We supply a large retail chain with indoor toys, and its buyers reopen our price every year. For next season they want a toy quadcopter with lit guards round its propellers.

1. Volume is 100,000 a year. Aim for US$ 11 ex works for the aircraft, without handset, charger and packaging.
2. It ships ready to fly in the chain's existing tray, whose pocket is 220 x 210 mm and 70 mm deep.
3. Flying mass is 80 g, cell and camera included.
4. It hovers for 0.13 h on one 3.7 V lithium cell, drawing 15 W, and still climbs near the end.
5. The cell comes out for charging. Our charger's socket has two keyed poles at 2.6 mm pitch.
6. It flies from our 2.4 GHz handset at up to 40 m.
7. Guards keep the blades off walls, furniture and ceilings. Their light must show front from rear in a dim room.
8. It carries our camera looking forward: a 5 mm lens barrel on a 14 x 13 mm board, 1 g, with its own radio.
9. Children from eight years fly it into walls at 1.5 m/s and land it hard on carpet, in rooms of up to 30 °C. Hair must stay out of the drive, and a blocked rotor must shut off by itself.
10. A parent changes the cell or a propeller with one small screwdriver. The fastener of the battery door must not come loose from it.
11. It goes for test to EN 71-1, ASTM F963 and EN IEC 62115.
12. Our maker is a plastics moulder with hand assembly. Its tools simply open and shut, without side slides, and walls under 0.7 mm do not fill reliably.

**Design reasoning**

**Eight minutes from one cell**

Flight time and mass govern everything else, so I start there. The target of 80 g means 0.20 N of lift from each rotor. My first sum of the pieces comes to about 92 g, or 0.226 N a rotor, and I size the drive for that.

For a given lift, the power put into the air falls as the propeller's diameter grows, so I want the largest that the tray allows. A cell 25 mm wide needs a fuselage about 29 mm wide between the guards. Two guards of 93 mm across flats and that gap make 215 mm, which leaves 2.5 mm a side in the 220 mm pocket. Lengthwise, two guards and a 19 mm gap make 205 mm. Inside each guard runs a 78 mm propeller with 3.2 mm between tip and ring.

The simple alternative is a 55 mm propeller straight on the motor's shaft. It saves the gears but needs 78/55 = 1.42 times the air power, which the flight time can't spare.

The price rules out brushless motors, since each needs its own three-phase driver. I take brushed coreless motors, 7 x 20 mm, 70,000 rpm without load at 3.7 V and 0.44 ohm. They give 3.7 V / 7,330 rad/s = 0.5 mN m per ampere. The big propeller needs about 1.8 mN m at 9,650 rpm to hover. Driven directly, that is 3.6 A and 0.44 x 3.6² = 5.7 W of heat in a can the size of a pencil stub. Through 10 and 38 teeth, 3.8 : 1, it is 0.95 A, or about 1.1 A with friction, and 0.5 W of heat. The motor then turns 36,700 rpm and needs 1.9 V of back-EMF plus 0.5 V across its windings, so a part-empty cell still has voltage in hand.

The drive is switched, so the cell gives less current than the 4.4 A in the windings. With lights, camera and losses I allow about 4 A, or 15 W. A 600 mAh cell holds 2.2 Wh, which is 0.148 h; 0.13 h uses 88% of it. Full throttle takes 8 A, below the 12 A at which the cell's protection opens.

**A drive that survives its own foot**

The motor stands beside the rotor's axis, shaft up, with centres 7.25 mm apart. The wheel is acetal and the pinion nylon, module 0.3. A stalled motor puts 11 mN m on the rotor, so the tooth force is 11/5.7 = 1.9 N. On a face 1.6 mm wide that bends the wheel's teeth at roughly 12 MPa, a fifth of acetal's yield near 60 MPa. A blade stopped dead loads them harder, which is still to be worked out.

A 2 mm steel shaft runs in two oiled bronze bushes. Its head takes the lift against the lower bush. The wheel's stem carries the propeller on a taper with two flats, so torque goes from wheel to propeller without passing through the shaft.

Each motor also stands over a landing foot, and a sideways knock there levers on the can and shifts the gears' centres. Tooth tips clear the roots by only 0.125 mm. A socket 3 mm long is too short a grip for that, so five ribs continue it down the can, up to 10.6 mm below the deck, and three ribs in the foot centre its tail. The propeller's wash enters through slots in the gear lid, passes along the can between these ribs and leaves through the foot.

**Four guards from one set of tools**

One frame with all four guards would save screws, but it needs a large tool and can't show two colours without painting or a second shot. I make four separate rotor units instead. Each guard is an octagon with one corner turned toward the fuselage, its outline symmetric about that line, so the same guard fits every corner. One tool each for carrier, ring, cage, foot and gear lid serves 400,000 units a year, and this is the choice that does most for the price. The ring tool runs in blue for the front and green for the rear. Only the propellers need two tools: one hand turns on each diagonal, so that their torques cancel.

The carrier holds the drive pod, three struts and a tray under the ring. The translucent ring closes the tray over a strip of fourteen lamps. The guards' mouldings are polypropylene, light and tough enough to bend in a crash, with most walls 0.7 to 0.8 mm.

A channel-shaped tab, 9.6 mm wide and 3 mm high, enters the fuselage and takes two screws 55 mm from the rotor's axis. At full throttle I allow 0.42 N of lift, so the moment is 23 N mm. At the screw holes the channel keeps a second moment of 5.2 mm⁴, which gives 23 x 1.8 / 5.2 = 8 MPa, even without help from the ring's lug or the arm above. Polypropylene yields near 30 MPa. A hard landing governs, though: 12 N at a foot, 48 mm from the screws, would put 12 x 48 x 1.8 / 5.2 = 200 MPa on the tab alone. The arm must take most of that, and its share isn't worked out yet.

The cage is a separate dome. A screwed cage would need several more screws round its rim. This one turns under five hooks on the ring, and one screw through the arm's tip locks it. Without side slides, steel has to reach the undersides of hooks and clips through windows in the pieces, so ring and foot have such openings.

**Fuselage, wiring and hands**

The fuselage splits at 44.5 mm above the ground. The lower shell carries everything and the upper one brings the arms; two screws from below join them. The cell lies in a belly bay under the rotors' centre, with the 26 x 51 mm board above the bay's roof. The battery door hooks in at the front and closes with one waisted screw that stays in it. The camera sits in an ABS nose behind a dark polycarbonate pane with an open hole for the lens. A skid under the tail, 4 mm above the feet's level, meets thick carpet or an object on the floor before the belly does; on a flat floor the feet touch first.

Motor leads run down into the foot, up the grooved inboard strut and through the tab. The light's leads join them there, and all four end in one keyed plug on the board. The aerial is a 31 mm wire, a quarter wave at 2.4 GHz. Shunts read each motor's current, and the controller cuts the drive when a motor draws over 3 A for 0.1 s.

Units are built on the bench: bushes, shaft, motor, wheel, lid, foot, propeller, then the lit ring. The lower shell takes skid, nose and board, then the four units and their plugs. The upper shell follows, the cages turn in next, and the cell and door finish it. To change a propeller, a parent takes out the arm's screw, turns the cage back 28° and slides it out. The driver then reaches the propeller's screw through the same hole in the arm.

**Against the brief**

1. Price: not costed, so US$ 11 isn't shown; pieces and hand assembly must be priced before tooling. Brushed motors, shared guard tools and one resin for most mouldings serve it.
2. Tray: met, at 215 x 205 x 60 mm in a pocket of 220 x 210 x 70 mm.
3. Mass: missed. I estimate 92 g against 80 g. Motors and cell take 29 g of that, and the walls are already near the moulder's limit. I see no cheap way to save 12 g, and the closer wires of item 11 add more: can you accept a heavier aircraft?
4. Flight: to be tested. On paper the cell gives 0.13 h at 15 W with 12% left. Near the end, with the cell at 3.5 V, I expect 0.30 N a rotor, 1.3 times the weight. It climbs, but gently. The closer wires of item 11 will cost both lift and charge.
5. Charging: pitch met. The cell comes out with its keyed 2.6 mm plug, but I need your socket's drawing to match key and polarity.
6. Range of 40 m: to be tested.
7. Guards: missed at furniture corners. In light contact they keep flat walls and ceilings off the blades. At 1.5 m/s, though, the aircraft brings 0.5 x 0.092 x 1.5² = 0.10 J, and I estimate that 27 N on a guard's outer corner closes the 3.2 mm tip gap, after only 0.5 x 27 x 0.0032 = 0.04 J. The blades then strike the ring, yet (93 - 78)/2 - 3.2 = 4.3 mm of ring still keeps them off the wall. Whether blades and ring survive that is to be tested; to prevent it, the ring must be stiffer or the gap 3.2 x √(0.10/0.04) = 5 mm. A narrow furniture corner can also reach through the cage's gaps. Light: blue and green tell front from rear; brightness is to be tested. The cage's 1.2 mm wires probably yield near 4.5 N, so a hard ceiling hit can bend them.
8. Camera: met; its 5 mm barrel has a 5.2 mm seat in the nose, and its 14 mm board a room 20 mm wide.
9. Knocks: to be tested. I expect 9 to 12 N at a foot at 1.5 m/s. The tab can't carry that alone, so the arm's share comes first, and a deeper tab if it falls short. Heat: I estimate windings at 75 to 82 °C in a 25 °C room, so up to 82 + 5 = 87 °C in a 30 °C one. Windings with a limit of 85 °C would miss that by 2 °C, so the motors are bought with windings rated for 100 °C, which may raise their price. The 13 °C in hand must also cover what the closer wires of item 11 add. Hair and cut-off: missed. The lid covers the gears, but a hair passes its 1.1 mm air slots above the pinion: they must move or get a screen, and then hair is to be tested. So is the cut-off, which needs a lower limit at low throttle: below 3 x 0.44 = 1.3 V a blocked motor never draws 3 A.
10. Service: to be tested. The door's screw stays in the door, its 2 mm thread behind a 1.55 mm hole, but one cross-head driver has to fit heads of 2.7 to 3.8 mm.
11. Standards: missed at the guards, the rest to be tested. A child's finger passes through the cage, where 13 to 16 mm is open between hoop and ring and up to 22 mm between hub and hoop, and the underside has only struts. That is too high a price for light, open guards: cage and underside need wires so close that neither a test finger nor a furniture corner reaches the blades, and strong enough for a hard ceiling hit. They add mass and block air, so lift, flight time and motor heat must be worked out again, and they are the first thing I would show the test house.
12. Moulder's limits: no tool needs a slide, and the shells' walls are 0.7 mm or more. Gear teeth, the pinion's rim and the blades' trailing edges run finer, so their filling is to be tested.

The model that follows still has the open guards. Please don't release it for tooling before the guards keep fingers and furniture corners out and the gear lid keeps hair out.

design.py (build123d, millimetres) builds the pieces and their assembly, and ends with product, the parts list, where each made piece names the folder of its shop programs. Its other words: bodies: what moves as one, the first standing still; joins: how the copies of a body hold; joints: a tree, each at 0 in the pose drawn; flexible: thin and springy; couples: gears, screws, belts and cables; followers: pushed along until they touch; cables: drawn only; order: each copy with the way it comes from, and how far; show: about six seconds of the product at work; limbs: a latch, tab or flap that bends as part of its piece; yearly: how many are made in a year; spec: the ratings, loads, sizes and flows of such a product; turn: leaves its place by turning; drives: what moves each axis; balances: it walks, flies, swims or balances. Part 1 of 2:

FILE: design.py
"""Toy quadcopter with four lit ring guards. The nose points to -y; the aircraft's left is +x."""

import functools
import math

from build123d import *


# ---- Layout
WIDTH, LENGTH = 215, 205
RING_FLAT = 46.5  # from a rotor's axis to the flats of its guard
ROTOR_X, ROTOR_Y = WIDTH / 2 - RING_FLAT, LENGTH / 2 - RING_FLAT
UNIT_TURN = 22.5  # a corner of each guard points at the fuselage
DRAFT = 1.0
FINE_DRAFT = 0.6  # ribs, bosses and bores
LEAD_IN = 0.3
PLAY = 0.15
CORNERS = {"front left": (1, -1), "front right": (-1, -1), "rear right": (-1, 1), "rear left": (1, 1)}
BLADE_POSE = {"front left": 21, "front right": 10, "rear right": 87, "rear left": 61}

# ---- Tapping screws: thread, length, head, head height, pilot, clearance hole, boss
SMALL, SMALL_L, SMALL_HEAD, SMALL_HEAD_H, SMALL_PILOT, SMALL_CLEAR, SMALL_BOSS = 1.4, 4, 2.7, 1.16, 1.05, 1.6, 2.8
LARGE, LARGE_L, LARGE_HEAD, LARGE_HEAD_H, LARGE_PILOT, LARGE_CLEAR, LARGE_BOSS = 1.7, 5, 3.2, 1.41, 1.35, 2.0, 3.4
TIP, TIP_L, TIP_HEAD, TIP_HEAD_H, TIP_PILOT, TIP_CLEAR, CAGE_BOSS = 2, 5, 3.8, 1.66, 1.6, 2.6, 4.0  # with the cage off, a 2.5 driver passes the arm's hole to the propeller's screw

# ---- The door's captive screw M2 x 4 and its heat-set insert M2 x 3
CAPTIVE, CAPTIVE_L, CAPTIVE_HEAD, CAPTIVE_HEAD_H, WAIST, WAIST_L, WAIST_HOLE = 2, 4, 3.5, 1.3, 1.4, 1.2, 1.55
INSERT_D, INSERT_L, INSERT_BOSS = 3, 3, 5.4

# ---- Fuselage
WALL, HULL_WALL = 0.8, 0.75  # below and above the seam
RIB = 0.75
SEAM = 44.5
HULL_HALF, HULL_LEAN = 17.2, 4
HULL_ROWS = [  # y, height of the back, half width of its flat, height of the shoulder, radii at the flat and at the shoulder
    (-65, 47.3, 7.5, 42.3, 1.5, 1.5), (-46, 54.8, 7.5, 49.8, 1.5, 1.5), (-35, 56.2, 10.5, 50.5, 4, 2.5), (-24, 57, 10.5, 52, 8, 5),
    (24, 60, 10.5, 54, 8, 5), (37, 59.2, 10.5, 54, 8, 5), (59, 55.8, 12, 54, 6, 1.5)]
NOSE_Y, NOSE_HALF, NOSE_LEAN = -63.5, 8.2, 20
CHEEK_Y, CHEEK_LEAN = -51, 12
TAIL_Y, TAIL_LEAN = 58, 4
SCOOP_X, SCOOP_FRONT, SCOOP_REAR, SCOOP_LOW = 7, 49, 55.4, 54.2  # a scoop in each corner of the tail
ARM_SWEEP = {-1: 30, 1: 18}  # front, rear
ARM_LENGTH = {-1: 62, 1: 57}
ARM_TIP_Z, ARM_ROOT_Z = 54, {-1: 56, 1: 58}
ARM_TIP_HALF, ARM_ROOT_HALF = 3.2, {-1: 6, 1: 5.2}
ARM_LEAN, ARM_EDGE = 25, 1.3
BLEND_L, BLEND_FOOT, BLEND_TOP = 18, {-1: 6, 1: 9}, 2.5  # each arm's root flares into the waist
ARM_SEAT = 52  # the arm's tip lies on the cage's hub
ARM_ARCH = [(6.2, ARM_SEAT), (8, 50.4), (29.5, 50), (39, 48.4), (44, SEAM)]  # underside: radius from the rotor, height
TIP_R, TIP_TOP, TIP_BOSS, TIP_SINK = 4.9, 54.4, 5.7, 1.6
BUTTON_Y, BUTTON_R, BUTTON_NECK, BUTTON_ROOT, BUTTON_SLOT = -5, 2.8, 1.65, 4.5, 1.2  # the slot is as wide as its blade of steel needs
BUTTON_POST, BUTTON_GAP = 2.8, 0.15
TUB_HALF, TUB_FRONT = 14.3, -46
BELLY, BILGE, BELLY_HALF = 25, 29, 10.5
TAIL_RISE = 4  # the belly ends this far ahead of the tail
FLARE_Y, FLARE_END, FLARE_Z = 25, 31, 38.5
BAY_FRONT, BAY_REAR, BAY_ROOF = -25.5, 28.5, 37
SHELL_SCREWS = [(0, -39), (0, 43)]
WELL_BORE = 4.0
DOOR_SCREW, DOOR_SEAT, DOOR_LUG = (0, 31.6), BILGE - WALL, 6
DOOR_TONGUE, DOOR_TONGUE_W = 1.8, 10
CRADLE_RIBS = (-16, -3.5, 9)
ROOF_VENT, ROOF_VENTS = (21, 8.2), (-20.4, -7.4, 2.3, 12)
LEAD_WINDOW, LEAD_WINDOW_AT = (9, 8), (-7.9, 24.2)  # the battery socket passes on its lead
GUIDE_Y = (-10, 20)  # ribs that locate the upper shell
SKID_Y, SKID_HALF, SKID_LOW, SKID_DEPTH, SKID_BAR = 50, 19.2, 4, 3.6, 1.8
SKID_SEAT, SKID_TOP, SKID_ROOT, SKID_TIE, SKID_JAMB, SKID_HORN = 30.5, 34, 5.5, 1.4, 2, 1  # its top passes through the fuselage

# ---- Camera nose
NOSE_WALL = 1.1
POD_HALF, POD_NECK_Y, POD_FACE_Y, POD_TILT = 11.6, -43.6, -53.5, 12
EAR_LOW, EAR_TOP, EAR_BACK, POD_KEEPER, GLUE_GAP = 33, 43.5, -43.3, 4.5, 0.1
LENS_Z, LENS_RING, LENS_HOLE = 31.5, 5.6, 4.2
WINDOW_HALF, WINDOW_LOW, WINDOW_TOP, WINDOW_T, WINDOW_SINK = 8.3, 27.4, 41, 1.0, 0.7
CAMERA_D, CAMERA_L, CAMERA_BOARD = 5, 4, (14, 13, 2.2)

# ---- Guard: ring and carrier
RING_WALL, CARRIER_WALL = 0.75, 0.7
RING_BORE = 42.2
RING_LOW, RING_RIDGE, RING_TOP = 36, 39, 43.5
RING_CORNER = 4
RING_LEVELS = [(RING_RIDGE, RING_FLAT, RING_CORNER), (41, 45.9, 9), (42.8, 44.9, 20), (RING_TOP, 43.9, 32)]  # height, flat, corner radius
CHANNEL_LEVELS = [(35, 46, 4), (RING_RIDGE, 45.75, 4.2), (40.7, 45.25, 10), (42.2, 44.4, 19), (42.7, 43.7, 29)]
TRAY_FLAT, TRAY_TOP = 44.3, RING_LOW + CARRIER_WALL
RING_SCREW_R, RING_SCREW_AT = 45.7, (90, 180, 270)
RING_RIBS, RING_RIB_PITCH, RING_FIT = 8, 48, 0.1  # they pinch the light strip and centre the ring in its tray
STRUT_AT, STRUT_W = (0, 120, 240), 4.4
STRUT_UNDER = [(15, 12.5), (35, 21.8), (45.6, RING_LOW)]  # arc of the lower edge: radius, height
STRUT_DEPTH = 3.1
WIRE_GRIPS = (0.15, 0.55)  # shares of the strut's length
TAB_W, TAB_T, TAB_SCREW, TAB_SPREAD, TAB_END, TAB_CORNER = 9.6, 1.0, 55, 2.3, 57.4, 1.5
STRIP_W, STRIP_T, STRIP_GAP, LAMPS, LAMP_PITCH = 3.5, 0.2, 14, 14, 24  # gap and pitch in degrees

# ---- Cage
CAGE_TOP, CAGE_T = 51.9, 1.0
CAGE_CROWN, CAGE_KNEE, CAGE_BEND = 150, 13.5, 26  # the crown's radius, the slope at which it bends down, and that bend's radius
CAGE_HUB, CAGE_BOSS_LOW = 5.3, 47.6
HOOP_R, WIRE_W, WIRE_T = 28.3, 1.2, 1.2
WIDE_AT, THIN_AT, THIN_FROM = (120, 240), (60, 180, 300), 23
RESTING_AT = 0  # the thin spoke under the arm only rests on the ring
WIDE_PLAN = [(0, 3), (30, 1.7), (34, 2.2), (42.8, 5.6)]  # radius, half width
DIMPLE_R = 36.5
# The five open spokes end in forks that turn clockwise under hooks on the ring: a bayonet
HOOK_IN, HOOK_OUT, HOOK_LIP, HOOK_LIP_T, HOOK_PLAY = 42.4, 43.3, 44.3, 0.7, 0.1  # radii of the post and of its lip
HOOK_FROM, HOOK_SWEEP = 0.95, 2.9  # degrees from the spoke
FORK_IN, FORK_OUT, FORK_H, FORK_SPINE, FORK_WIDE = 41.5, 44.5, 0.8, 0.8, 7.6  # radii, height, half angles of the spine and of a wide spoke's end
DETENT_AT, DETENT_D, DETENT = 4.6, 1.2, 0.3
TOE_LEAD, TOE_RAMP = 0.45, 1.3  # the outer toe's lead-in: its depth, and its length in degrees
CAGE_TURN = 28  # turned back so far, the cage slides out from under its arm

# ---- Pod and drive
MODULE, PINION_Z, GEAR_Z, SHIFT, BACKLASH = 0.3, 10, 38, 0.3, 0.03
CENTRES = MODULE * (PINION_Z + GEAR_Z) / 2 + 0.05
POD_R, POD_MOTOR_R = 7.6, 6.3
POD_FLOOR, POD_LOW, POD_TOP, COVER_WALL = 10, 12.5, 29.8, 0.7
FOOT_R, FOOT_SLOT, FOOT_SLOTS = 5.9, 1.2, {50: 8, -50: 8, 135: 4, -135: 4}  # each slot's angle and height
TAIL_RIBS, TAIL_GRIP, SOLE_VENTS, SOLE_VENT_D = (30, 180, 330), 2.5, (105, 255), 3
DECK = 23.6  # the motor's front face
DECK_TOP = DECK + 0.8
MOTOR_D, MOTOR_L, MOTOR_SHAFT, MOTOR_OUT, MOTOR_NOSE = 7, 20, 1.0, 5, 2.5  # coreless motor 7 x 20
SOCKET_L, PINION_HOLE = 3, 4.8
CRUSH_RIBS, CRUSH_L, CRUSH = 6, 2.3, 0.1  # the tool's ribs stand 0.1 further in and are crushed to this by the can
TIGHT = 0.04  # press fits in plastic, on the diameter
BUSH_BORE, BUSH_D, BUSH_L, BUSH_PROUD = 2, 4, 2, 0.2  # sintered bush 2 x 4 x 2
TUBE_D, TUBE_LOW, TUBE_BORE = 5.4, 17, 3.2
GUIDE_LOW, GUIDE_DRAFT = 13, 0.5  # the lower end and the draft of the ribs along the motor's can
MOTOR_GUIDES = {50: GUIDE_LOW, -50: GUIDE_LOW, 115: GUIDE_LOW, -115: GUIDE_LOW, 180: TUBE_LOW}  # each rib's angle and lower end
SHAFT_D, KNURL_D, SHAFT_HEAD, SHAFT_HEAD_H, SHAFT_TOP, FLOAT = 1.96, 1.8, 3.2, 0.6, 31.4, 0.2
GEAR_LOW, GEAR_W, GEAR_HUB, GEAR_HOLES, GEAR_HOLE_R, GEAR_HOLE_D = 26.1, 1.6, 3.7, 6, 3.45, 1.5
PINION_W, PINION_BORE = 3.4, 0.92
LID_T = 0.7
LID_PEGS, LID_PEG_D, LID_PEG_L, LID_POST = [(8.5, 3.7), (8.5, -3.7)], 1.2, 2.5, 2.6
LID_VENTS, LID_VENT, LID_VENT_PITCH = 3, (7.4, 1.1), 1.9
DECK_VENTS = [(3.2, 4.3, 2.2), (-3.4, 3.3, 2.8)]  # place and diameter, on both sides
CLIP_AT, CLIP_W, CLIP_T, CLIP_BARB, CLIP_HEAD, CLIP_ROOM = 4.5, 2, 0.8, 0.5, 1, 0.1  # two clips hang the pod cover from the deck
CLIP_CATCH = DECK_TOP + CLIP_ROOM  # the barbs clear the deck before the cover's rim seats
BLADES, PROP_R, HUB_D, HUB_LOW, HUB_TOP = 3, 39, 5.8, 30.4, 39.6
STEM_D, FLATS, FLATS_LOW, PROP_SEAT, PROP_WEB = 3.6, 3.0, 33, 36.6, 0.8
HUB_WAIST, BLADE_Z, BLADE_CAMBER = 32.4, 36.6, 0.05
BLADE_ROWS = [  # radius, leading edge, trailing edge, angle, greatest thickness
    (1.9, 1.7, -1.7, 36, 1.4), (5, 2.8, -3, 34, 1.15), (9, 4, -5.6, 31, 0.9), (13, 4.4, -7, 27, 0.8),
    (21, 4.2, -6.3, 19, 0.75), (30, 3.8, -4.9, 14, 0.75), (PROP_R - 0.2, 3.2, -3.4, 11, 0.75)]
AEROFOIL = [(0.03, 0.55), (0.1, 0.85), (0.3, 1), (0.7, 0.9), (1, 0.4)]  # share of the chord from the nose, share of the thickness

# ---- Electrics
BOARD_W, BOARD_FRONT, BOARD_REAR, BOARD_T, BOARD_Z, BOARD_CORNER = 26, -23, 28, 0.8, 43, 2
BOARD_SCREWS, BOARD_HOLE = [(0.8, -13.9), (0, 25)], 1.7
BOARD_RESTS = [(11.9, -18), (-11.9, -18), (11.9, 18), (-11.9, 18)]  # they take the push on the plugs
SWITCH_W, SWITCH_BODY_H, SWITCH_H, SWITCH_BUTTON, SWITCH_TRAVEL = 6, 3.5, 7, 3.5, 0.25  # tactile switch 6 x 6 x 7
SOCKET_AT, SOCKET_SIZE, PLUG_PITCH, PLUG_IN, PLUG_GRIP = (7, 23.3, 34.9), (6.4, 4.2, 6.5), 2.6, 4.5, 5  # the mated pair is stowed behind the cell
CELL_PADS = [(-11.3, 22.6), (-11.3, 22.6 + PLUG_PITCH)]  # plus and minus
HEADER_PITCH, HEADER_END, HEADER_BACK, HEADER_MOUTH, HEADER_H, HEADER_WALL = 1.2, 1.5, 2, 2.5, 1.55, 0.5  # Molex Pico-EZmate, mated from above
HEADER_X, HEADER_Y = 6.5, {-1: -20, 1: 25}  # one for each rotor unit; the camera's lies between the front ones
BAROMETER_AT, FOAM_W, FOAM_T, FOAM_CAP_T, FOAM_CORNER, FOAM_WINDOW = (-2.9, 1.9), 7, 2, 1, 1, 3.6
CELL_W, CELL_L, CELL_T = 25, 43, 7.5  # lithium polymer cell 752540 with its protection board
CELL_LOW, CELL_STOP = BAY_ROOF - CELL_T, 10
PAD_SIZE, PAD_LOW = (14, 28, 3), CELL_LOW - 2  # the foam is squeezed by a third
AERIAL_PAD = (-1.8, 14.3)
LEAD_D, CELL_LEAD_D, AERIAL_L, AERIAL_X = 0.7, 1.3, 31, -7

LOW = (Align.CENTER, Align.CENTER, Align.MIN)
HIGH = (Align.CENTER, Align.CENTER, Align.MAX)


def tan(degrees):
    return math.tan(math.radians(degrees))


def polar(radius, degrees):
    return radius * math.cos(math.radians(degrees)), radius * math.sin(math.radians(degrees))


def level(z):
    return Plane.XY.offset(z)


def across(y):
    """The plane square to the fuselage at y; sketches on it read x, z."""
    return Plane.XZ.offset(-y)


def post(at, d, tip, root, draft=FINE_DRAFT):
    """A round boss or core pin, d across at the height tip, that grows by its draft toward the height root."""
    radii = d / 2, d / 2 + abs(root - tip) * tan(draft)
    place = Plane((*at, min(tip, root)))
    if not draft:
        return Solid.make_cylinder(d / 2, abs(root - tip), place)
    return Solid.make_cone(*(radii if tip < root else radii[::-1]), abs(root - tip), place)


def rib(at, size, tip, root, draft=FINE_DRAFT, turn=0):
    """A rectangular rib or pocket of that size at the height tip, that grows by its draft toward the height root."""
    with BuildPart() as block:
        for z in (tip, root):
            grown = 2 * abs(z - tip) * tan(draft)
            with BuildSketch(Plane((*at, z))):
                Rectangle(size[0] + grown, size[1] + grown, rotation=turn)
        loft(ruled=True)
    return block.part


def pilot(at, d, mouth, floor, draft=0.0):
    """A cored hole with a lead-in at its mouth."""
    way = math.copysign(1, floor - mouth)
    with BuildPart() as hole:
        with BuildSketch(Plane.XZ):
            Polygon((0, mouth), (d / 2 + LEAD_IN / 2, mouth), (d / 2, mouth + way * LEAD_IN), (d / 2 - abs(floor - mouth) * tan(draft), floor), (0, floor), align=None)
        revolve(axis=Axis.Z)
    return hole.part.moved(Location((*at, 0)))


def sector(section, start, end):
    """A section of radii and heights, swept about z between two angles."""
    with BuildPart() as swept:
        with BuildSketch(Plane.XZ.rotated((0, 0, start))):
            Polygon(*section, align=None)
        revolve(axis=Axis.Z, revolution_arc=end - start)
    return swept.part


def band(inner, outer, low, top):
    return [(inner, low), (outer, low), (outer, top), (inner, top)]


def both_sides(half):
    """The corners of an outline from those of its +x half."""
    return [*half, *[(-x, y) for x, y in reversed(half)]]


def unit_place(corner):
    """Where a rotor unit stands; its +x points at the fuselage."""
    sx, sy = corner
    heading = 180 + sy * UNIT_TURN if sx > 0 else -sy * UNIT_TURN
    return Location((sx * ROTOR_X, sy * ROTOR_Y, 0), heading % 360)


def in_unit(corner, u, v, z):
    return (unit_place(corner) * Pos(u, v, z)).position


TAB_HOLES = [(TAB_SCREW, side * TAB_SPREAD) for side in (1, -1)]
TAB_BOSSES = [tuple(in_unit(corner, *at, 0))[:2] for corner in CORNERS.values() for at in TAB_HOLES]
ROTORS = [(sx * ROTOR_X, sy * ROTOR_Y) for sx, sy in CORNERS.values()]
MOTOR_AT = (CENTRES, 0)
BOARD_TOP = BOARD_Z + BOARD_T


# ---------------------------------------------------------------- Upper shell

def back_height(y):
    for (y0, z0, *_), (y1, z1, *_) in zip(HULL_ROWS, HULL_ROWS[1:]):
        if y0 <= y <= y1:
            return z0 + (z1 - z0) * (y - y0) / (y1 - y0)


def leaning(x, y, heading, lean, inset):
    """A wall through x, y on the seam that faces heading and leans inward."""
    out = Vector(*polar(1, heading), tan(lean)).normalized()
    return Plane(Vector(x, y, SEAM) - out * inset, z_dir=out)


def scoops(inset):
    """The tail's two scoops, which leave a lip across its end; inset, they run on through the tail."""
    slope = (back_height(SCOOP_FRONT) - SCOOP_LOW) / (SCOOP_REAR - SCOOP_FRONT)
    low, rise = SCOOP_LOW - inset * math.hypot(1, slope), 4
    rear = SCOOP_REAR + 4 * inset
    with BuildPart() as scoop:
        with BuildSketch(Plane.YZ.offset(SCOOP_X - inset)):
            Polygon((SCOOP_REAR - rise / slope, low + rise), (rear, low - (rear - SCOOP_REAR) * slope), (rear + rise * tan(12), low + rise), align=None)
        extrude(amount=HULL_HALF)
    return [scoop.part, scoop.part.mirror(Plane.YZ)]


@functools.cache
def hull(inset=0.0):
    """The fuselage above the seam, inset from its skin."""
    keel = SEAM - 8
    side = lambda z: HULL_HALF - (z - SEAM) * tan(HULL_LEAN)
    cheek = math.degrees(math.atan2(HULL_HALF - NOSE_HALF, CHEEK_Y - NOSE_Y))
    with BuildPart() as body:
        for y, top, flat, shoulder, top_r, shoulder_r in HULL_ROWS:
            with BuildSketch(across(y)) as row:
                Polygon(*both_sides([(side(keel), keel), (side(shoulder), shoulder), (flat, top)]), align=None)
                fillet(row.vertices().group_by(Axis.Y)[1], shoulder_r)
                fillet(row.vertices().group_by(Axis.Y)[-1], top_r)
                if inset:
                    offset(amount=-inset, kind=Kind.INTERSECTION)
        loft(ruled=True)
        for wall in (leaning(0, NOSE_Y, -90, NOSE_LEAN, inset), leaning(0, TAIL_Y, 90, TAIL_LEAN, inset),
                     leaning(NOSE_HALF, NOSE_Y, -cheek, CHEEK_LEAN, inset), leaning(-NOSE_HALF, NOSE_Y, 180 + cheek, CHEEK_LEAN, inset)):
            split(bisect_by=wall, keep=Keep.BOTTOM)
        split(bisect_by=level(SEAM - bool(inset)), keep=Keep.TOP)
        add(scoops(inset), mode=Mode.SUBTRACT)
    return body.part


def arch():
    """The room under an arm, about the rotor's axis."""
    with BuildPart() as room:
        with BuildSketch(Plane.XZ):
            with BuildLine():
                Polyline((ARM_ARCH[-1][0], SEAM), (ARM_ARCH[-1][0], SEAM - 3), (0, SEAM - 3), (0, ARM_SEAT), *ARM_ARCH[:3])
                ThreePointArc(*ARM_ARCH[2:])
            make_face()
        revolve(axis=Axis.Z)
    return room.part


def arm_section(end, waist, x, inset):
    """An arm's section at x; waist is the side on which its root flares."""
    share, flare = x / ARM_LENGTH[end], max(0, 1 - (ARM_LENGTH[end] - x) / BLEND_L) ** 2
    low, top = SEAM - bool(inset), ARM_TIP_Z + share * (ARM_ROOT_Z[end] - ARM_TIP_Z) - inset
    half = ARM_TIP_HALF + share * (ARM_ROOT_HALF[end] - ARM_TIP_HALF) - inset * tan(45 - ARM_LEAN / 2)
    foot = half + (top - low) * tan(ARM_LEAN)
    at_foot, at_top = flare * (BLEND_FOOT[end] - inset / 4), flare * (BLEND_TOP - inset / 4)
    with BuildSketch(Plane.YZ.offset(x)) as row:
        Polygon(*[(waist * y, z) for y, z in ((foot + at_foot, low), (half + at_top, top), (-half, top), (-foot, low))][::waist], align=None)
        fillet(row.vertices().group_by(Axis.Y)[-1], ARM_EDGE - inset)
    return row.sketch


def arm(end, waist, inset=0.0):
    """A front (-1) or rear (1) arm along +x from its rotor's axis, inset from its skin."""
    root = ARM_LENGTH[end]
    with BuildPart() as body:
        loft([arm_section(end, waist, x, inset) for x in (0, root - BLEND_L)], ruled=True)
        loft([arm_section(end, waist, x, inset) for x in (root - BLEND_L, root - BLEND_L / 2, root)])
        with BuildSketch(Plane.XZ) as tip:
            rim = TIP_R - inset
            Polygon((0, ARM_SEAT - 1), (rim + tan(10), ARM_SEAT - 1), (rim - (TIP_TOP - inset - ARM_SEAT) * tan(10), TIP_TOP - inset), (0, TIP_TOP - inset), align=None)
            fillet(tip.vertices().group_by(Axis.Y)[-1].sort_by(Axis.X)[-1], ARM_EDGE - inset)
        revolve(axis=Axis.Z)
        if not inset:
            add(arch(), mode=Mode.SUBTRACT)
    return body.part


def arms(inset=0.0):
    headings = {(sx, sy): 180 + sy * ARM_SWEEP[sy] if sx > 0 else -sy * ARM_SWEEP[sy] for sx, sy in CORNERS.values()}
    return [arm(sy, sx * sy, inset).moved(Location((sx * ROTOR_X, sy * ROTOR_Y, 0), heading)) for (sx, sy), heading in headings.items()]


def button_slot():
    """The keyhole-shaped cut that frees the power button's tongue."""
    with BuildPart() as cut:
        with BuildSketch(level(back_height(BUTTON_Y) - 2)):
            for grown, mode in ((BUTTON_SLOT, Mode.ADD), (0, Mode.SUBTRACT)):
                with Locations((0, BUTTON_Y)):
                    Circle(BUTTON_R + grown, mode=mode)
                    Rectangle(2 * (BUTTON_NECK + grown), BUTTON_ROOT - BUTTON_Y, align=(Align.CENTER, Align.MIN), mode=mode)
        extrude(amount=4)
    return cut.part


@functools.cache
def make_upper_shell():
    roof = max(row[1] for row in HULL_ROWS) + 1
    with BuildPart() as inside:  # all that hangs from the roof
        for side in (1, -1):
            for y0, y1 in ((TUB_FRONT, -FLARE_END), (FLARE_END, TAIL_Y)):  # bulkheads over the lower shell's walls; the rear ones hold the skid down
                add(rib((side * (TUB_HALF - RIB / 2), (y0 + y1) / 2), (RIB, y1 - y0), SEAM, roof))
            add(rib((side * (TUB_HALF - POD_KEEPER / 2 - 0.1), TUB_FRONT + RIB), (POD_KEEPER, RIB), SEAM, roof))  # holds the camera pod down
        for at in SHELL_SCREWS:
            add(post(at, LARGE_BOSS, SEAM, roof))
        for turn in (0, 90):
            add(rib((0, BUTTON_Y), (BUTTON_POST, RIB), BOARD_TOP + SWITCH_H + BUTTON_GAP, roof, turn=turn))
        for at in ROTORS:
            add(post(at, TIP_BOSS, ARM_SEAT, roof))
    with BuildPart() as room:
        add([hull(HULL_WALL), *arms(HULL_WALL)])
        add(inside.part, mode=Mode.SUBTRACT)
    with BuildPart() as shell:
        add([hull(), *arms()])
        add(room.part, mode=Mode.SUBTRACT)
        add(button_slot(), mode=Mode.SUBTRACT)
        for x, y in SHELL_SCREWS:
            add(pilot((x, y), LARGE_PILOT, SEAM, back_height(y) - 1.2, FINE_DRAFT), mode=Mode.SUBTRACT)
        with Locations(*[(*at, TIP_TOP) for at in ROTORS]):
            CounterBoreHole(TIP_CLEAR / 2, TIP_HEAD / 2 + 0.2, TIP_SINK, TIP_TOP - ARM_SEAT)
    return shell.part


# ---------------------------------------------------------------- Lower shell, door and skid

def tub_half(z):
    return TUB_HALF - (SEAM - z) * tan(DRAFT)


@functools.cache
def tub(inset=0.0):
    """The fuselage below the seam, inset from its skin."""
    bilge = math.degrees(math.atan2(BILGE - BELLY, tub_half(BILGE) - BELLY_HALF))
    belly_in, bilge_up = inset * tan(bilge / 2), inset * tan(45 - bilge / 2)
    top = SEAM + bool(inset)
    rows = [(BELLY + inset, BELLY_HALF - belly_in, TAIL_Y - TAIL_RISE - belly_in), (BILGE + bilge_up, tub_half(BILGE + bilge_up) - inset, TAIL_Y - (TUB_HALF - tub_half(BILGE)) - inset),
            (top, tub_half(top) - inset, TAIL_Y - inset)]
    flare = (HULL_HALF - TUB_HALF) / (SEAM - FLARE_Z)
    with BuildPart() as body:
        for z, half, rear in rows:
            with BuildSketch(level(z)) as row:
                front = TUB_FRONT + inset + (SEAM - z) * tan(DRAFT)
                Polygon(*both_sides([(half, front), (half, rear)]), align=None)
                fillet(row.vertices().group_by(Axis.Y)[-1], 2 - inset)
        loft(ruled=True)
        for z in (FLARE_Z - 1, top):  # the waist flares out to the upper shell's width
            with BuildSketch(level(z)):
                half = HULL_HALF - (SEAM - z) * flare - 1.2 * inset
                run = (FLARE_END - FLARE_Y) / (HULL_HALF - TUB_HALF)
                foot, end = TUB_HALF - 3, FLARE_Y - inset / 4
                Polygon(*both_sides([(foot, -end - (half - foot) * run), (half, -end), (half, end), (foot, end + (half - foot) * run)]), align=None)
        loft(ruled=True)
    return body.part


def door_room(less=0.0):
    """The part of the belly that is the battery door, with a lug behind the bay for its screw."""
    with BuildPart() as room:
        with BuildSketch(level(BELLY - 1)):
            with Locations((0, (BAY_FRONT + BAY_REAR) / 2)):
                Rectangle(2 * HULL_HALF, BAY_REAR - BAY_FRONT + 2 * WALL - 2 * less)
            SlotCenterPoint((0, BAY_REAR), DOOR_SCREW, DOOR_LUG - 2 * less)
        extrude(amount=BILGE - BELLY + 1)
    return room.part


def bay(grown=0.0):
    """The cell's bay, open toward the belly."""
    taper = 2 * (BAY_ROOF + grown - BILGE) * tan(FINE_DRAFT)
    size = 2 * (tub_half(BILGE) - WALL) + grown - taper, BAY_REAR - BAY_FRONT + 2 * grown - taper
    return rib((0, (BAY_FRONT + BAY_REAR) / 2), size, BAY_ROOF + grown, BILGE - (not grown))


def pod_outline(y, grown=0.0, top=SEAM):
    """The camera pod's section at y; it narrows toward the nose."""
    less = (POD_NECK_Y - y) * tan(2) - grown
    low = BELLY + WALL + PLAY + less
    return both_sides([(POD_HALF - 3.4 - less / 2, low), (POD_HALF - less, low + 4 - less / 2), (POD_HALF - less, top)])


def notches():
    """Openings in the lower shell's rim: for the four tabs, the skid and the camera pod."""
    cuts = [rib((RING_FLAT + 4, 0), (7, TAB_W + PLAY), RING_LOW, SEAM + 1).moved(unit_place(corner)) for corner in CORNERS.values()]
    cuts += [rib((side * (TUB_HALF - 1), SKID_Y), (3 * SKID_JAMB, SKID_ROOT), SKID_SEAT, SEAM + 1) for side in (1, -1)]
    with BuildPart() as mouth:
        with BuildSketch(across(TUB_FRONT - 2)):
            seat = pod_outline(POD_NECK_Y, PLAY, SEAM + 1)
            Polygon(*[(x + math.copysign((z > SEAM) * 0.2, x), z) for x, z in seat], align=None)
        extrude(amount=-4)
    return [*cuts, mouth.part]


def roof_windows():
    """Openings in the bay's roof: one for the board's lead, and vents for the cell's heat."""
    windows = [(LEAD_WINDOW_AT, LEAD_WINDOW), *[((0, y), ROOF_VENT) for y in ROOF_VENTS]]
    return [rib(at, size, BAY_ROOF + WALL + 0.5, BAY_ROOF - 0.5, draft=0) for at, size in windows]


def wells():
    return [post(at, WELL_BORE, SEAM - 1, BELLY - 1) for at in SHELL_SCREWS]


@functools.cache
def make_lower_shell():
    with BuildPart() as inside:  # all that stands on the floor
        add(bay(WALL))
        for corner in CORNERS.values():  # a tab lies on a rib through its two bosses, which is tied to the wall
            add([rib((TAB_SCREW, 0), (RIB, TAB_W - WALL), RING_LOW, BELLY).moved(unit_place(corner)),
                 rib((TAB_SCREW - 3, TAB_SPREAD), (6, RIB), RING_LOW, BELLY).moved(unit_place(corner))])
        for at in SHELL_SCREWS:
            add(post(at, WELL_BORE + 2 * WALL, SEAM, BELLY, draft=FINE_DRAFT))
        add(post(DOOR_SCREW, INSERT_BOSS, BILGE + INSERT_L + 1 + WALL, BILGE - 1))
        add(rib((0, (BAY_REAR + DOOR_SCREW[1]) / 2), (INSERT_BOSS - WALL, DOOR_SCREW[1] - BAY_REAR), BILGE + INSERT_L + 1, BILGE - 1))  # ties the insert's boss to the bay
        add(rib((0, (DOOR_SCREW[1] + SHELL_SCREWS[1][1]) / 2), (RIB, SHELL_SCREWS[1][1] - DOOR_SCREW[1]), BILGE + INSERT_L - 1, BELLY))  # and to the floor
        for at in BOARD_SCREWS:
            add(post(at, SMALL_BOSS, BOARD_Z, BAY_ROOF))
        for at in BOARD_RESTS:
            add(rib(at, (RIB, 2), BOARD_Z, BAY_ROOF))
        for side in (1, -1):
            ear_x, ear_w = side * (TUB_HALF + POD_HALF + 2 * PLAY) / 2, TUB_HALF - POD_HALF - 2 * PLAY
            add(rib((ear_x, EAR_BACK + RIB / 2), (ear_w, RIB), EAR_TOP, BELLY))  # the camera pod's ears wedge ahead of this rib
            add(rib((ear_x + side * PLAY, (TUB_FRONT + EAR_BACK) / 2), (ear_w, EAR_BACK - TUB_FRONT + RIB / 2), EAR_LOW, BELLY))  # and stand on this step
            add(rib((side * (tub_half(SKID_TOP) - SKID_JAMB / 2), SKID_Y), (SKID_JAMB, SKID_ROOT + 2 * WALL), SKID_TOP, BELLY))
            add(rib((side * (DOOR_TONGUE_W + PLAY + WALL) / 2, BAY_FRONT - WALL - DOOR_TONGUE / 2 - PLAY), (WALL, DOOR_TONGUE), BELLY + 2.5 * WALL, BELLY, draft=0))  # flanks the door's tongue
    with BuildPart() as room:
        add(tub(WALL))
        add(inside.part, mode=Mode.SUBTRACT)
    with BuildPart() as shell:
        add(tub())
        add(room.part, mode=Mode.SUBTRACT)
        for side in (1, -1):  # guides for the upper shell
            for y in GUIDE_Y:
                inner, outer = TUB_HALF - WALL + 0.2, HULL_HALF - HULL_WALL - PLAY
                with BuildPart():
                    with BuildSketch(across(y)):
                        Polygon(*[(side * x, z) for x, z in ((inner, FLARE_Z), (outer + 0.4, SEAM - 0.5), (outer + 0.4, SEAM), (outer, SEAM), (outer - 0.4, SEAM + 1.5), (outer - 1.6, SEAM + 1.5))], align=None)
                    extrude(amount=RIB, both=True)
                    add(rib((0, y), (2 * HULL_HALF, RIB + 0.2), SEAM + 2, FLARE_Z - 1), mode=Mode.INTERSECT)
        add([door_room(), bay(), *roof_windows(), *notches(), *wells()], mode=Mode.SUBTRACT)
        add([post(at, SMALL_BOSS, RING_RIDGE, BELLY - 1) & tub(WALL / 2) for at in TAB_BOSSES])  # they rise through the tabs
        add(rib((0, BAY_FRONT + CELL_L + 1.2 + WALL / 2), (CELL_STOP, WALL), CELL_LOW + 3, BAY_ROOF + WALL / 2, draft=4))
        add(pilot(DOOR_SCREW, INSERT_D, BILGE, BILGE + INSERT_L + 1, FINE_DRAFT), mode=Mode.SUBTRACT)
        for at in TAB_BOSSES:
            add(pilot(at, SMALL_PILOT, RING_RIDGE, RING_RIDGE - 2 * SMALL_L, FINE_DRAFT), mode=Mode.SUBTRACT)
        for at in BOARD_SCREWS:
            add(pilot(at, SMALL_PILOT, BOARD_Z, BAY_ROOF + WALL, FINE_DRAFT), mode=Mode.SUBTRACT)
        with Locations(*[(*at, SEAM) for at in SHELL_SCREWS]):
            Hole(LARGE_CLEAR / 2, 2)
    return shell.part


@functools.cache
def make_battery_door():
    front, floor = BAY_FRONT - WALL + 0.2, BELLY + WALL
    with BuildPart() as room:
        add(tub(WALL))
        for y in CRADLE_RIBS:
            add(rib((0, y), (2 * TUB_HALF, RIB), PAD_LOW, BELLY, draft=0), mode=Mode.SUBTRACT)
        add(post(DOOR_SCREW, WELL_BORE + 2 * WALL - 0.2, BILGE + 1, BELLY), mode=Mode.SUBTRACT)
    with BuildPart() as door:
        add(tub())
        add(door_room(0.2), mode=Mode.INTERSECT)
        add(room.part, mode=Mode.SUBTRACT)
        with BuildSketch(Plane.YZ):  # the tongue hooks over the shell's floor
            Polygon((front + 1, floor - 0.2), (front + 1, floor + 0.1 + WALL), (front - DOOR_TONGUE, floor + 0.1 + WALL), (front - DOOR_TONGUE, floor + 0.3),
                    (front - DOOR_TONGUE + 0.5, floor + 0.1), (front, floor + 0.1), (front, floor - 0.2), align=None)
        extrude(amount=DOOR_TONGUE_W / 2, both=True)
        add(post(DOOR_SCREW, WELL_BORE - 0.2, DOOR_SEAT, BELLY - 1), mode=Mode.SUBTRACT)
        with Locations((*DOOR_SCREW, BILGE)):  # the screw's thread is driven through once; its waist then stays in the hole
            Hole(WAIST_HOLE / 2, 2)
    return door.part


@functools.cache
def make_skid():
    """A closed frame; its legs deepen toward two lugs, whose horns fill the lower shell's notches up to the upper shell."""
    leg, side, jamb = SKID_HALF - SKID_BAR, tub_half(SKID_SEAT) + PLAY / 2, tub_half(SKID_TOP) - SKID_JAMB
    with BuildPart() as skid:
        with BuildSketch(across(SKID_Y)) as frame:
            Polygon(*both_sides([(SKID_HALF, SKID_LOW), (SKID_HALF, SKID_TOP)]), align=None)
            fillet(frame.vertices(), SKID_BAR)
            Polygon(*both_sides([(tub_half(SKID_SEAT), SKID_SEAT), (TUB_HALF, SEAM)]), align=None)
            Polygon(*both_sides([(tub_half(SKID_TOP) - SKID_HORN, SKID_TOP), (TUB_HALF - SKID_HORN, SEAM)]), align=None, mode=Mode.SUBTRACT)
            with BuildSketch(mode=Mode.SUBTRACT) as opening:
                Polygon(*both_sides([(leg, SKID_LOW + SKID_BAR), (leg, SKID_SEAT - 2.5), (side, SKID_SEAT - 1), (side, SKID_SEAT), (jamb, SKID_SEAT), (jamb, SKID_TOP - SKID_TIE)]), align=None)
                fillet(opening.vertices().group_by(Axis.X)[0] + opening.vertices().group_by(Axis.X)[-1], 0.8)
        extrude(amount=SKID_ROOT, both=True)
        with BuildSketch(Plane((-SKID_HALF, SKID_Y, 0), x_dir=(0, 1, 0), z_dir=(1, 0, 0))):
            Polygon(*both_sides([(SKID_DEPTH / 2, SKID_LOW), (SKID_ROOT / 2, SKID_SEAT), (SKID_ROOT / 2 + (SEAM - SKID_SEAT) * tan(FINE_DRAFT), SEAM)]), align=None)
        extrude(amount=2 * SKID_HALF, mode=Mode.INTERSECT)
        with Locations(*[(0, SKID_Y + way * (SKID_TIE + SKID_ROOT) / 2, SKID_TOP) for way in (1, -1)]):  # between the lugs it is only a tie
            Box(2 * jamb, SKID_ROOT, 2 * (SKID_TOP - SKID_SEAT), mode=Mode.SUBTRACT)
        for way in (1, -1):  # the shoulders are cored from both faces
            with BuildSketch(across(SKID_Y + way * SKID_TIE / 2)):
                with Locations(*[(sx * (SKID_HALF + jamb) / 2, (SKID_SEAT + SKID_TOP) / 2) for sx in (1, -1)]):
                    SlotOverall(SKID_HALF - jamb - 2.4, SKID_TOP - SKID_SEAT - 2)
            extrude(amount=SKID_ROOT, dir=(0, way, 0), mode=Mode.SUBTRACT)
    return skid.part


# ---------------------------------------------------------------- Camera nose

def pod_face(behind=0.0):
    """The camera pod's face, which looks a little down."""
    return Plane((0, POD_FACE_Y + behind, BELLY + WALL), z_dir=(0, -1, -tan(POD_TILT)))


def pod_face_y(z):
    return POD_FACE_Y - (z - BELLY - WALL) * tan(POD_TILT)


CAMERA_Y = pod_face_y(LENS_Z) + WINDOW_SINK + CAMERA_L


@functools.cache
def camera_pod(inset=0.0):
    """The pod, inset from its skin; it is open behind and under the upper shell."""
    with BuildPart() as body:
        for y in (NOSE_Y, POD_NECK_Y + bool(inset)):
            with BuildSketch(across(y)):
                Polygon(*pod_outline(y, -inset, SEAM + bool(inset) - (POD_NECK_Y - y) * tan(FINE_DRAFT)), align=None)
        loft(ruled=True)
        split(bisect_by=pod_face(inset and inset + WINDOW_SINK), keep=Keep.BOTTOM)
    return body.part


def window_prism(grown=0.0):
    with BuildPart() as prism:
        with BuildSketch(across(POD_FACE_Y + 4)) as pane:
            Polygon(*both_sides([(WINDOW_HALF - 1 + grown, WINDOW_LOW - grown), (WINDOW_HALF + grown, WINDOW_TOP + grown)]), align=None)
            fillet(pane.vertices(), 1.2 + grown)
        extrude(amount=12)
    return prism.part


@functools.cache
def make_nose_pod():
    with BuildPart() as recess:
        add(window_prism())
        split(bisect_by=pod_face(WINDOW_SINK), keep=Keep.TOP)
    with BuildPart() as room:
        add(camera_pod(NOSE_WALL))
        with BuildSketch(across(CAMERA_Y)):  # the camera's seat
            with Locations((0, LENS_Z)):
                Circle(CAMERA_D / 2 + GLUE_GAP + NOSE_WALL)
        extrude(amount=2 * CAMERA_L, mode=Mode.SUBTRACT)
    with BuildPart() as pod:
        add(camera_pod())
        add([room.part, recess.part], mode=Mode.SUBTRACT)
        for side in (1, -1):  # ears that wedge between the lower shell's walls and ribs
            for z, tight in ((EAR_LOW, -LEAD_IN), (EAR_LOW + 1, TIGHT / 2), (EAR_TOP, TIGHT / 2)):
                front, back = TUB_FRONT + WALL + (SEAM - z) * tan(DRAFT) - tight, EAR_BACK - (EAR_TOP - z) * tan(FINE_DRAFT) + tight
                with BuildSketch(level(z)):
                    Polygon(*[(side * x, y) for x, y in band(POD_HALF - NOSE_WALL / 2, tub_half(z) - WALL + tight, front, back)[::side]], align=None)
            loft(ruled=True)
        with BuildSketch(across(NOSE_Y)):
            with Locations((0, LENS_Z)):
                Circle(CAMERA_D / 2 + GLUE_GAP)
        extrude(amount=NOSE_Y - POD_NECK_Y, mode=Mode.SUBTRACT)
    return pod.part


def lens_opening():
    """The camera looks out through a countersunk hole in the tinted pane."""
    back, slope = pod_face_y(LENS_Z) + WINDOW_SINK, (LENS_RING - LENS_HOLE) / 2 / WINDOW_T
    with BuildPart() as opening:
        for behind in (0.6, -2):
            with BuildSketch(across(back + behind)):
                with Locations((0, LENS_Z)):
                    Circle(LENS_HOLE / 2 - behind * slope)
        loft()
    return opening.part


@functools.cache
def make_nose_window():
    with BuildPart() as window:
        add(window_prism(-GLUE_GAP))
        split(bisect_by=pod_face(WINDOW_SINK), keep=Keep.TOP)
        split(bisect_by=pod_face(WINDOW_SINK - WINDOW_T - 0.1), keep=Keep.BOTTOM)
        add(lens_opening(), mode=Mode.SUBTRACT)
    return window.part


# ---------------------------------------------------------------- Guard

def octagon_body(levels, inset=0.0):
    """Eight flats with round corners, lofted through (height, flat, corner radius); a corner lies on +x."""
    with BuildPart() as body:
        for z, flat, corner in levels:
            with BuildSketch(level(z)) as row:
                RegularPolygon(flat - inset, 8, major_radius=False)
                fillet(row.vertices(), corner - inset)
        loft(ruled=True)
    return body.part


def ring_bore(z):
    return RING_BORE + (z - TRAY_TOP) * tan(DRAFT)


def ring_plug(grown):
    """The ring's bore, grown by that much."""
    with BuildPart() as plug:
        for z in (RING_LOW - 2, RING_TOP + 1):
            with BuildSketch(level(z)):
                Circle(ring_bore(z) + grown)
        loft()
    return plug.part


SPOKES = (*WIDE_AT, *THIN_AT)
FORK_TOP = RING_TOP + FORK_H
STRIP_R = ring_bore(TRAY_TOP + STRIP_W) + RING_WALL
TRAY_SLOPE = (RING_FLAT - 0.1 - TRAY_FLAT) / (RING_RIDGE - RING_LOW)
RING_SCREWS = [polar(RING_SCREW_R, angle) for angle in RING_SCREW_AT]


@functools.cache
def ring_channel():
    """The room for the light strip."""
    with BuildPart() as room:
        add(octagon_body(CHANNEL_LEVELS))
        add(ring_plug(RING_WALL), mode=Mode.SUBTRACT)
    return room.part


def tray_room(top, less=0.0):
    """The inside of the carrier's tray, up to that height."""
    levels = [(z, TRAY_FLAT + (z - RING_LOW) * TRAY_SLOPE, RING_CORNER) for z in (TRAY_TOP, top)]
    return octagon_body(levels, CARRIER_WALL * math.hypot(1, TRAY_SLOPE) + less)


def tab(start, low, top):
    """The outline that the carrier's tab and the ring's lug share."""
    with BuildPart() as plate:
        with BuildSketch(level(low)) as outline:
            Polygon(*band(start, TAB_END, -TAB_W / 2, TAB_W / 2), align=None)
            fillet(outline.vertices().group_by(Axis.X)[-1], TAB_CORNER)
        extrude(amount=top - low)
    return plate.part


def hook_windows():
    """The steel that forms each hook's underside comes up through these."""
    section = band(HOOK_OUT, HOOK_LIP + HOOK_PLAY, RING_TOP - 3, FORK_TOP + HOOK_PLAY)
    return [sector(section, angle - HOOK_SWEEP - 2 * HOOK_FROM + FORK_SPINE, angle - FORK_SPINE) for angle in SPOKES]


@functools.cache
def make_ring():
    grip, edge, top = STRIP_R + STRIP_T - TIGHT, TRAY_TOP + STRIP_W + PLAY, FORK_TOP + HOOK_PLAY + HOOK_LIP_T
    with BuildPart() as strip_rib:
        with BuildSketch(Plane.XZ):
            Polygon((grip + LEAD_IN, TRAY_TOP), (TAB_SCREW, TRAY_TOP), (TAB_SCREW, RING_TOP), (RING_BORE, RING_TOP), (RING_BORE, edge), (grip, edge), (grip, TRAY_TOP + 1), align=None)
        extrude(amount=RING_WALL, both=True)
        add(rib((RING_FLAT, 0), (RING_FLAT, RING_WALL), TRAY_TOP, RING_TOP), mode=Mode.INTERSECT)
    with BuildPart() as room:
        add(ring_channel())
        add([strip_rib.part.rotate(Axis.Z, 180 + RING_RIB_PITCH * (k - (RING_RIBS - 1) / 2)) for k in range(RING_RIBS)], mode=Mode.SUBTRACT)
        for angle in RING_SCREW_AT:
            add(post((RING_SCREW_R, 0), SMALL_BOSS, TRAY_TOP, RING_TOP).rotate(Axis.Z, angle), mode=Mode.SUBTRACT)
            add(rib(polar(RING_SCREW_R + 2, angle), (5, WALL), RING_RIDGE, RING_TOP, turn=angle), mode=Mode.SUBTRACT)
    with BuildPart() as ring:
        add(octagon_body(RING_LEVELS))
        add(tray_room(RING_RIDGE, RING_FIT))  # stock for inner wall, ribs and bosses
        add(tab(RING_FLAT, RING_RIDGE, RING_RIDGE + WALL))  # the lug covers the carrier's tab and shares its screws
        hook = [(HOOK_IN, RING_TOP - 0.5), (HOOK_LIP, RING_TOP - 0.5), (HOOK_LIP, top - LEAD_IN), (HOOK_LIP - LEAD_IN, top), (HOOK_IN + LEAD_IN, top), (HOOK_IN, top - LEAD_IN)]
        add([sector(hook, angle - HOOK_FROM - HOOK_SWEEP, angle - HOOK_FROM) for angle in SPOKES])
        add(room.part, mode=Mode.SUBTRACT)
        add(hook_windows(), mode=Mode.SUBTRACT)
        add([pilot(at, SMALL_PILOT, TRAY_TOP, TRAY_TOP + SMALL_L + 1) for at in RING_SCREWS], mode=Mode.SUBTRACT)
        add([post(at, SMALL_CLEAR, RING_RIDGE - 1, RING_TOP, draft=0) for at in TAB_HOLES], mode=Mode.SUBTRACT)
        add(ring_plug(0), mode=Mode.SUBTRACT)
    return ring.part


def pod_body(inset, z0, z1, draft=DRAFT):
    """The pod round gear and motor from z0 to z1, inset from its skin at z0; it narrows upward by the draft."""
    less = inset + (z0 - POD_LOW) * tan(DRAFT)
    with BuildPart() as body:
        for at, radius in (((0, 0), POD_R), (MOTOR_AT, POD_MOTOR_R)):
            with Locations((*at, z0)):
                if draft:
                    Cone(radius - less, radius - less - (z1 - z0) * tan(draft), z1 - z0, align=LOW)
                else:
                    Cylinder(radius - less, z1 - z0, align=LOW)
    return body.part


def strut_arc(inward):
    """Three points of a strut's curve, that far inside its lower edge."""
    edge = Edge.make_three_point_arc(*STRUT_UNDER)
    centre, radius = edge.arc_center, edge.radius
    return [tuple(centre + (Vector(point) - centre) * (1 - inward / radius))[:2] for point in STRUT_UNDER]


STRUT_TAPER = 2 * (RING_LOW - POD_LOW) * tan(FINE_DRAFT)


def strut(below, above, width):
    """A strut along +x, between two distances from its lower edge."""
    under, over = strut_arc(below), strut_arc(above)
    with BuildPart() as body:
        with BuildSketch(Plane.XZ):
            with BuildLine():
                ThreePointArc(*under)
                Polyline(under[0], (3, under[0][1]), (3, over[0][1]), over[0])
                ThreePointArc(*over)
                Polyline(over[2], (over[2][0] + 1, over[2][1] + 3), (under[2][0] + 1, under[2][1] + 3), under[2])
            make_face()
        extrude(amount=width, both=True)
        add(rib((RING_FLAT / 2, 0), (2 * RING_FLAT, width - STRUT_TAPER), RING_LOW, POD_LOW - 2), mode=Mode.INTERSECT)
    return body.part


def wire_hole():
    return rib((RING_FLAT - 1.3, 0), (3.2, 2.4), TRAY_TOP + 1, RING_LOW - 0.5, draft=0)


def motor_guides():
    """Ribs from the pod's wall and the bearing tube carry the socket on down the can."""
    guides = []
    for angle, low in MOTOR_GUIDES.items():
        with BuildPart() as guide:
            add(rib((POD_MOTOR_R - MOTOR_D / 4, 0), (MOTOR_D / 2, CARRIER_WALL), low, DECK))
            add(pilot((0, 0), MOTOR_D - CRUSH + 2 * (DECK - low) * tan(GUIDE_DRAFT), low, DECK, GUIDE_DRAFT), mode=Mode.SUBTRACT)
        guides.append(guide.part.rotate(Axis.Z, angle).moved(Pos(*MOTOR_AT)))
    return guides


def motor_socket():
    """A short bore whose ribs bite on the motor's can."""
    tip, root = (MOTOR_D - CRUSH) / 2, MOTOR_D / 2 + 0.5
    with BuildPart() as ribs:
        with BuildSketch(Plane.XZ):
            Polygon((tip, DECK), (tip, DECK - CRUSH_L), (root, DECK - SOCKET_L - 0.6), (root, DECK), align=None)
        revolve(axis=Axis.Z, revolution_arc=12)
    with BuildPart() as bore:
        add(pilot((0, 0), MOTOR_D + 0.2, DECK - SOCKET_L, DECK))
        add([ribs.part.rotate(Axis.Z, 360 * (k + 0.4) / CRUSH_RIBS) for k in range(CRUSH_RIBS)], mode=Mode.SUBTRACT)
    return bore.part.moved(Pos(*MOTOR_AT))


def wire_grips():
    """Pairs of nibs that pinch the motor's leads in the inboard strut."""
    edge = Edge.make_three_point_arc(*STRUT_UNDER)
    return [rib(((edge @ t).X, side * (LEAD_D + 1)), (WALL, 2), (edge @ t).Y - 1, (edge @ t).Y + 5) for t in WIRE_GRIPS for side in (1, -1)]

def deck_openings():
    """Vents that let the propeller's wash down to the motor, and the holes for the pod cover's clips."""
    vents = [post((x, side * y), d, DECK - 0.1, DECK_TOP + 0.1, draft=0) for x, y, d in DECK_VENTS for side in (1, -1)]
    depth = CLIP_T + CLIP_BARB + PLAY
    return vents + [rib((0, side * (CLIP_AT + PLAY / 2 - depth / 2)), (CLIP_W + 2 * PLAY, depth), DECK - 0.1, DECK_TOP + 0.1, draft=0) for side in (1, -1)]


def tab_channel():
    """The room between the tab's flanges, which carry the tray's rim on into the fuselage; the leads run in it."""
    return rib((RING_FLAT + 5.5, 0), (15, TAB_W - 2 * WALL), RING_LOW + TAB_T, RING_RIDGE + 1, draft=0)


@functools.cache
def make_carrier():
    wall = CARRIER_WALL
    ledge = POD_TOP - LID_T
    with BuildPart() as under:  # the room under the deck
        add(pod_body(wall + 0.05, POD_LOW - 1, DECK))
        add(post((0, 0), TUBE_D, TUBE_LOW, DECK + 1, 2 * DRAFT), mode=Mode.SUBTRACT)
        add(post(MOTOR_AT, MOTOR_D + 2 * wall + 0.4, DECK - SOCKET_L, DECK + 1, 2 * DRAFT), mode=Mode.SUBTRACT)
        add(rib((0, 0), (6.8, 2), DECK - SOCKET_L + 0.5, DECK + 1), mode=Mode.SUBTRACT)
        add(motor_guides(), mode=Mode.SUBTRACT)
    with BuildPart() as over:  # the gears' room
        add(pod_body(wall + 0.05 + (POD_TOP - DECK_TOP) * tan(2 * DRAFT), DECK_TOP, POD_TOP + 1, -DRAFT))
        for x, y in LID_PEGS:
            add(post((x, y), LID_POST, ledge, DECK, DRAFT), mode=Mode.SUBTRACT)
            add(rib((x + 0.3, y * 1.3), (1.8, 2), ledge, DECK), mode=Mode.SUBTRACT)
        add(rib((-POD_R + 0.5, 0), (1.8, wall + 0.15), ledge, DECK), mode=Mode.SUBTRACT)
    with BuildPart() as carrier:
        add(octagon_body([(RING_LOW, TRAY_FLAT, RING_CORNER), (RING_RIDGE, RING_FLAT - 0.1, RING_CORNER)]))
        add(tab(TRAY_FLAT + 1, RING_LOW, RING_RIDGE))
        for angle in STRUT_AT[1:]:  # gussets over the struts' ends
            add(rib(polar(STRUT_UNDER[-1][0] - 1, angle), (2, STRUT_W - STRUT_TAPER), RING_LOW, RING_RIDGE - 1, turn=angle))
        add([tray_room(RING_RIDGE + 1), tab_channel()], mode=Mode.SUBTRACT)
        add(post((0, 0), 2 * RING_BORE, RING_LOW - 1, RING_TOP, draft=0), mode=Mode.SUBTRACT)
        add(pod_body(0, POD_LOW, POD_TOP))
        add([strut(0, STRUT_DEPTH, STRUT_W).rotate(Axis.Z, angle) for angle in STRUT_AT])
        add([under.part, over.part], mode=Mode.SUBTRACT)
        for angle in STRUT_AT:  # the struts are channels, open below; the inboard one carries the motor's leads
            with BuildPart(mode=Mode.PRIVATE) as groove:
                add(strut(-1, STRUT_DEPTH - wall, STRUT_W - 2 * wall))
                add(post((0, 0), 2 * (POD_R + 0.1 if angle else CENTRES + MOTOR_D / 2 + wall + 0.3), POD_LOW - 2, POD_TOP, 0), mode=Mode.SUBTRACT)
                if not angle:
                    add(wire_grips(), mode=Mode.SUBTRACT)
            add(groove.part.rotate(Axis.Z, angle), mode=Mode.SUBTRACT)
        add(wire_hole(), mode=Mode.SUBTRACT)
        add(deck_openings(), mode=Mode.SUBTRACT)
        add(motor_socket().cut(*motor_guides()), mode=Mode.SUBTRACT)
        add(post(MOTOR_AT, PINION_HOLE, DECK_TOP + 0.1, DECK - 0.1, 5), mode=Mode.SUBTRACT)
        add(post((0, 0), TUBE_BORE, DECK_TOP, TUBE_LOW, DRAFT), mode=Mode.SUBTRACT)
        add(pilot((0, 0), BUSH_D - TIGHT, TUBE_LOW, TUBE_LOW + BUSH_L - BUSH_PROUD), mode=Mode.SUBTRACT)
        add(pilot((0, 0), BUSH_D - TIGHT, DECK_TOP, DECK_TOP - BUSH_L + BUSH_PROUD), mode=Mode.SUBTRACT)
        add([pilot(at, LID_PEG_D - 2 * TIGHT, ledge, DECK_TOP + 0.6) for at in LID_PEGS], mode=Mode.SUBTRACT)
        add([post(at, SMALL_CLEAR, RING_LOW - 1, TRAY_TOP + 0.1, draft=0) for at in RING_SCREWS], mode=Mode.SUBTRACT)
        add([post(at, SMALL_BOSS + PLAY + 0.05, RING_LOW - 1, RING_RIDGE, draft=0) for at in TAB_HOLES], mode=Mode.SUBTRACT)
    return carrier.part


def crown(below):
    """All that lies more than that below the cage's top."""
    with BuildPart() as dome:
        with BuildSketch(Plane.XZ):
            with BuildLine():
                top = JernArc((0, CAGE_TOP - below), (1, 0), CAGE_CROWN - below, -CAGE_KNEE)
                bend = JernArc(top @ 1, top % 1, CAGE_BEND - below, -40)
                Polyline(bend @ 1, ((bend @ 1).X, RING_LOW), (0, RING_LOW), top @ 0)
            make_face()
        revolve(axis=Axis.Z)
    return dome.part


def fork(wide):
    """A spoke's foot on +x, open clockwise. The outer toe lies under the hook's lip; a thin spoke's inner toe clicks past the post."""
    inner, outer, tip = HOOK_IN - HOOK_PLAY, HOOK_OUT + HOOK_PLAY, -HOOK_FROM - HOOK_SWEEP
    with BuildPart() as foot:
        add(sector(band(FORK_IN, FORK_OUT, RING_TOP, FORK_TOP), -FORK_SPINE, FORK_SPINE))
        add(sector(band(outer, FORK_OUT, RING_TOP, FORK_TOP), tip, 0))
        with BuildSketch(level(RING_TOP)):  # the lead-in rides onto the post while the detent draws the fork inward
            Polygon(polar(HOOK_OUT, tip), polar(outer + TOE_LEAD, tip), polar(outer, tip + TOE_RAMP), align=None)
        extrude(amount=FORK_H, mode=Mode.SUBTRACT)
        if wide:
            add(sector(band(FORK_IN, inner, RING_TOP, FORK_TOP), -FORK_WIDE, 0))
            add(sector(band(FORK_IN, HOOK_OUT, RING_TOP, FORK_TOP), 0, FORK_WIDE))
        else:
            add(sector(band(FORK_IN, inner, RING_TOP, FORK_TOP), -DETENT_AT, 0))
            add(post(polar(HOOK_IN + DETENT - DETENT_D / 2, -DETENT_AT), DETENT_D, RING_TOP, FORK_TOP, draft=0))
    return foot.part


@functools.cache
def make_cage():
    with BuildPart() as dimple:
        with BuildSketch(level(RING_TOP)):
            with PolarLocations(DIMPLE_R, 2, WIDE_AT[0], 2 * (WIDE_AT[1] - WIDE_AT[0])):
                SlotOverall(3.6, 2.2)
        extrude(amount=CAGE_TOP - RING_TOP)
        add(crown(0.28), mode=Mode.SUBTRACT)
    with BuildPart() as wide:
        with BuildSketch(level(RING_TOP)):
            with PolarLocations(0, 2, WIDE_AT[0], 2 * (WIDE_AT[1] - WIDE_AT[0])):
                Polygon(*[(r, -half) for r, half in WIDE_PLAN], *reversed(WIDE_PLAN), align=None)
            Circle(HOOK_IN - 2 * HOOK_PLAY, mode=Mode.INTERSECT)
        extrude(amount=CAGE_TOP - RING_TOP + 1)
        add(crown(CAGE_T), mode=Mode.SUBTRACT)
    with BuildPart() as cage:
        with BuildSketch(level(RING_TOP)):
            RegularPolygon(HOOP_R + WIRE_W / 2, 8)
            RegularPolygon(HOOP_R - WIRE_W / 2, 8, mode=Mode.SUBTRACT)
            with Locations(*[Location((*polar((THIN_FROM + HOOK_OUT) / 2, angle), 0), angle) for angle in (RESTING_AT, *THIN_AT)]):
                SlotOverall(HOOK_OUT - THIN_FROM, WIRE_W)
        extrude(amount=CAGE_TOP - RING_TOP + 1)
        add(crown(WIRE_T), mode=Mode.SUBTRACT)
        add(wide.part)
        add(crown(0), mode=Mode.INTERSECT)
        add(dimple.part, mode=Mode.SUBTRACT)
        add(post((0, 0), 2 * CAGE_HUB, ARM_SEAT, ARM_SEAT - CAGE_T - 0.3, draft=0))
        add(post((0, 0), CAGE_BOSS, CAGE_BOSS_LOW, ARM_SEAT))
        add(pilot((0, 0), TIP_PILOT, ARM_SEAT, CAGE_BOSS_LOW), mode=Mode.SUBTRACT)
        add([fork(angle in WIDE_AT).rotate(Axis.Z, angle) for angle in SPOKES])
        add(sector(band(FORK_IN, HOOK_OUT, RING_TOP, FORK_TOP), RESTING_AT - FORK_SPINE, RESTING_AT + FORK_SPINE))
    return cage.part
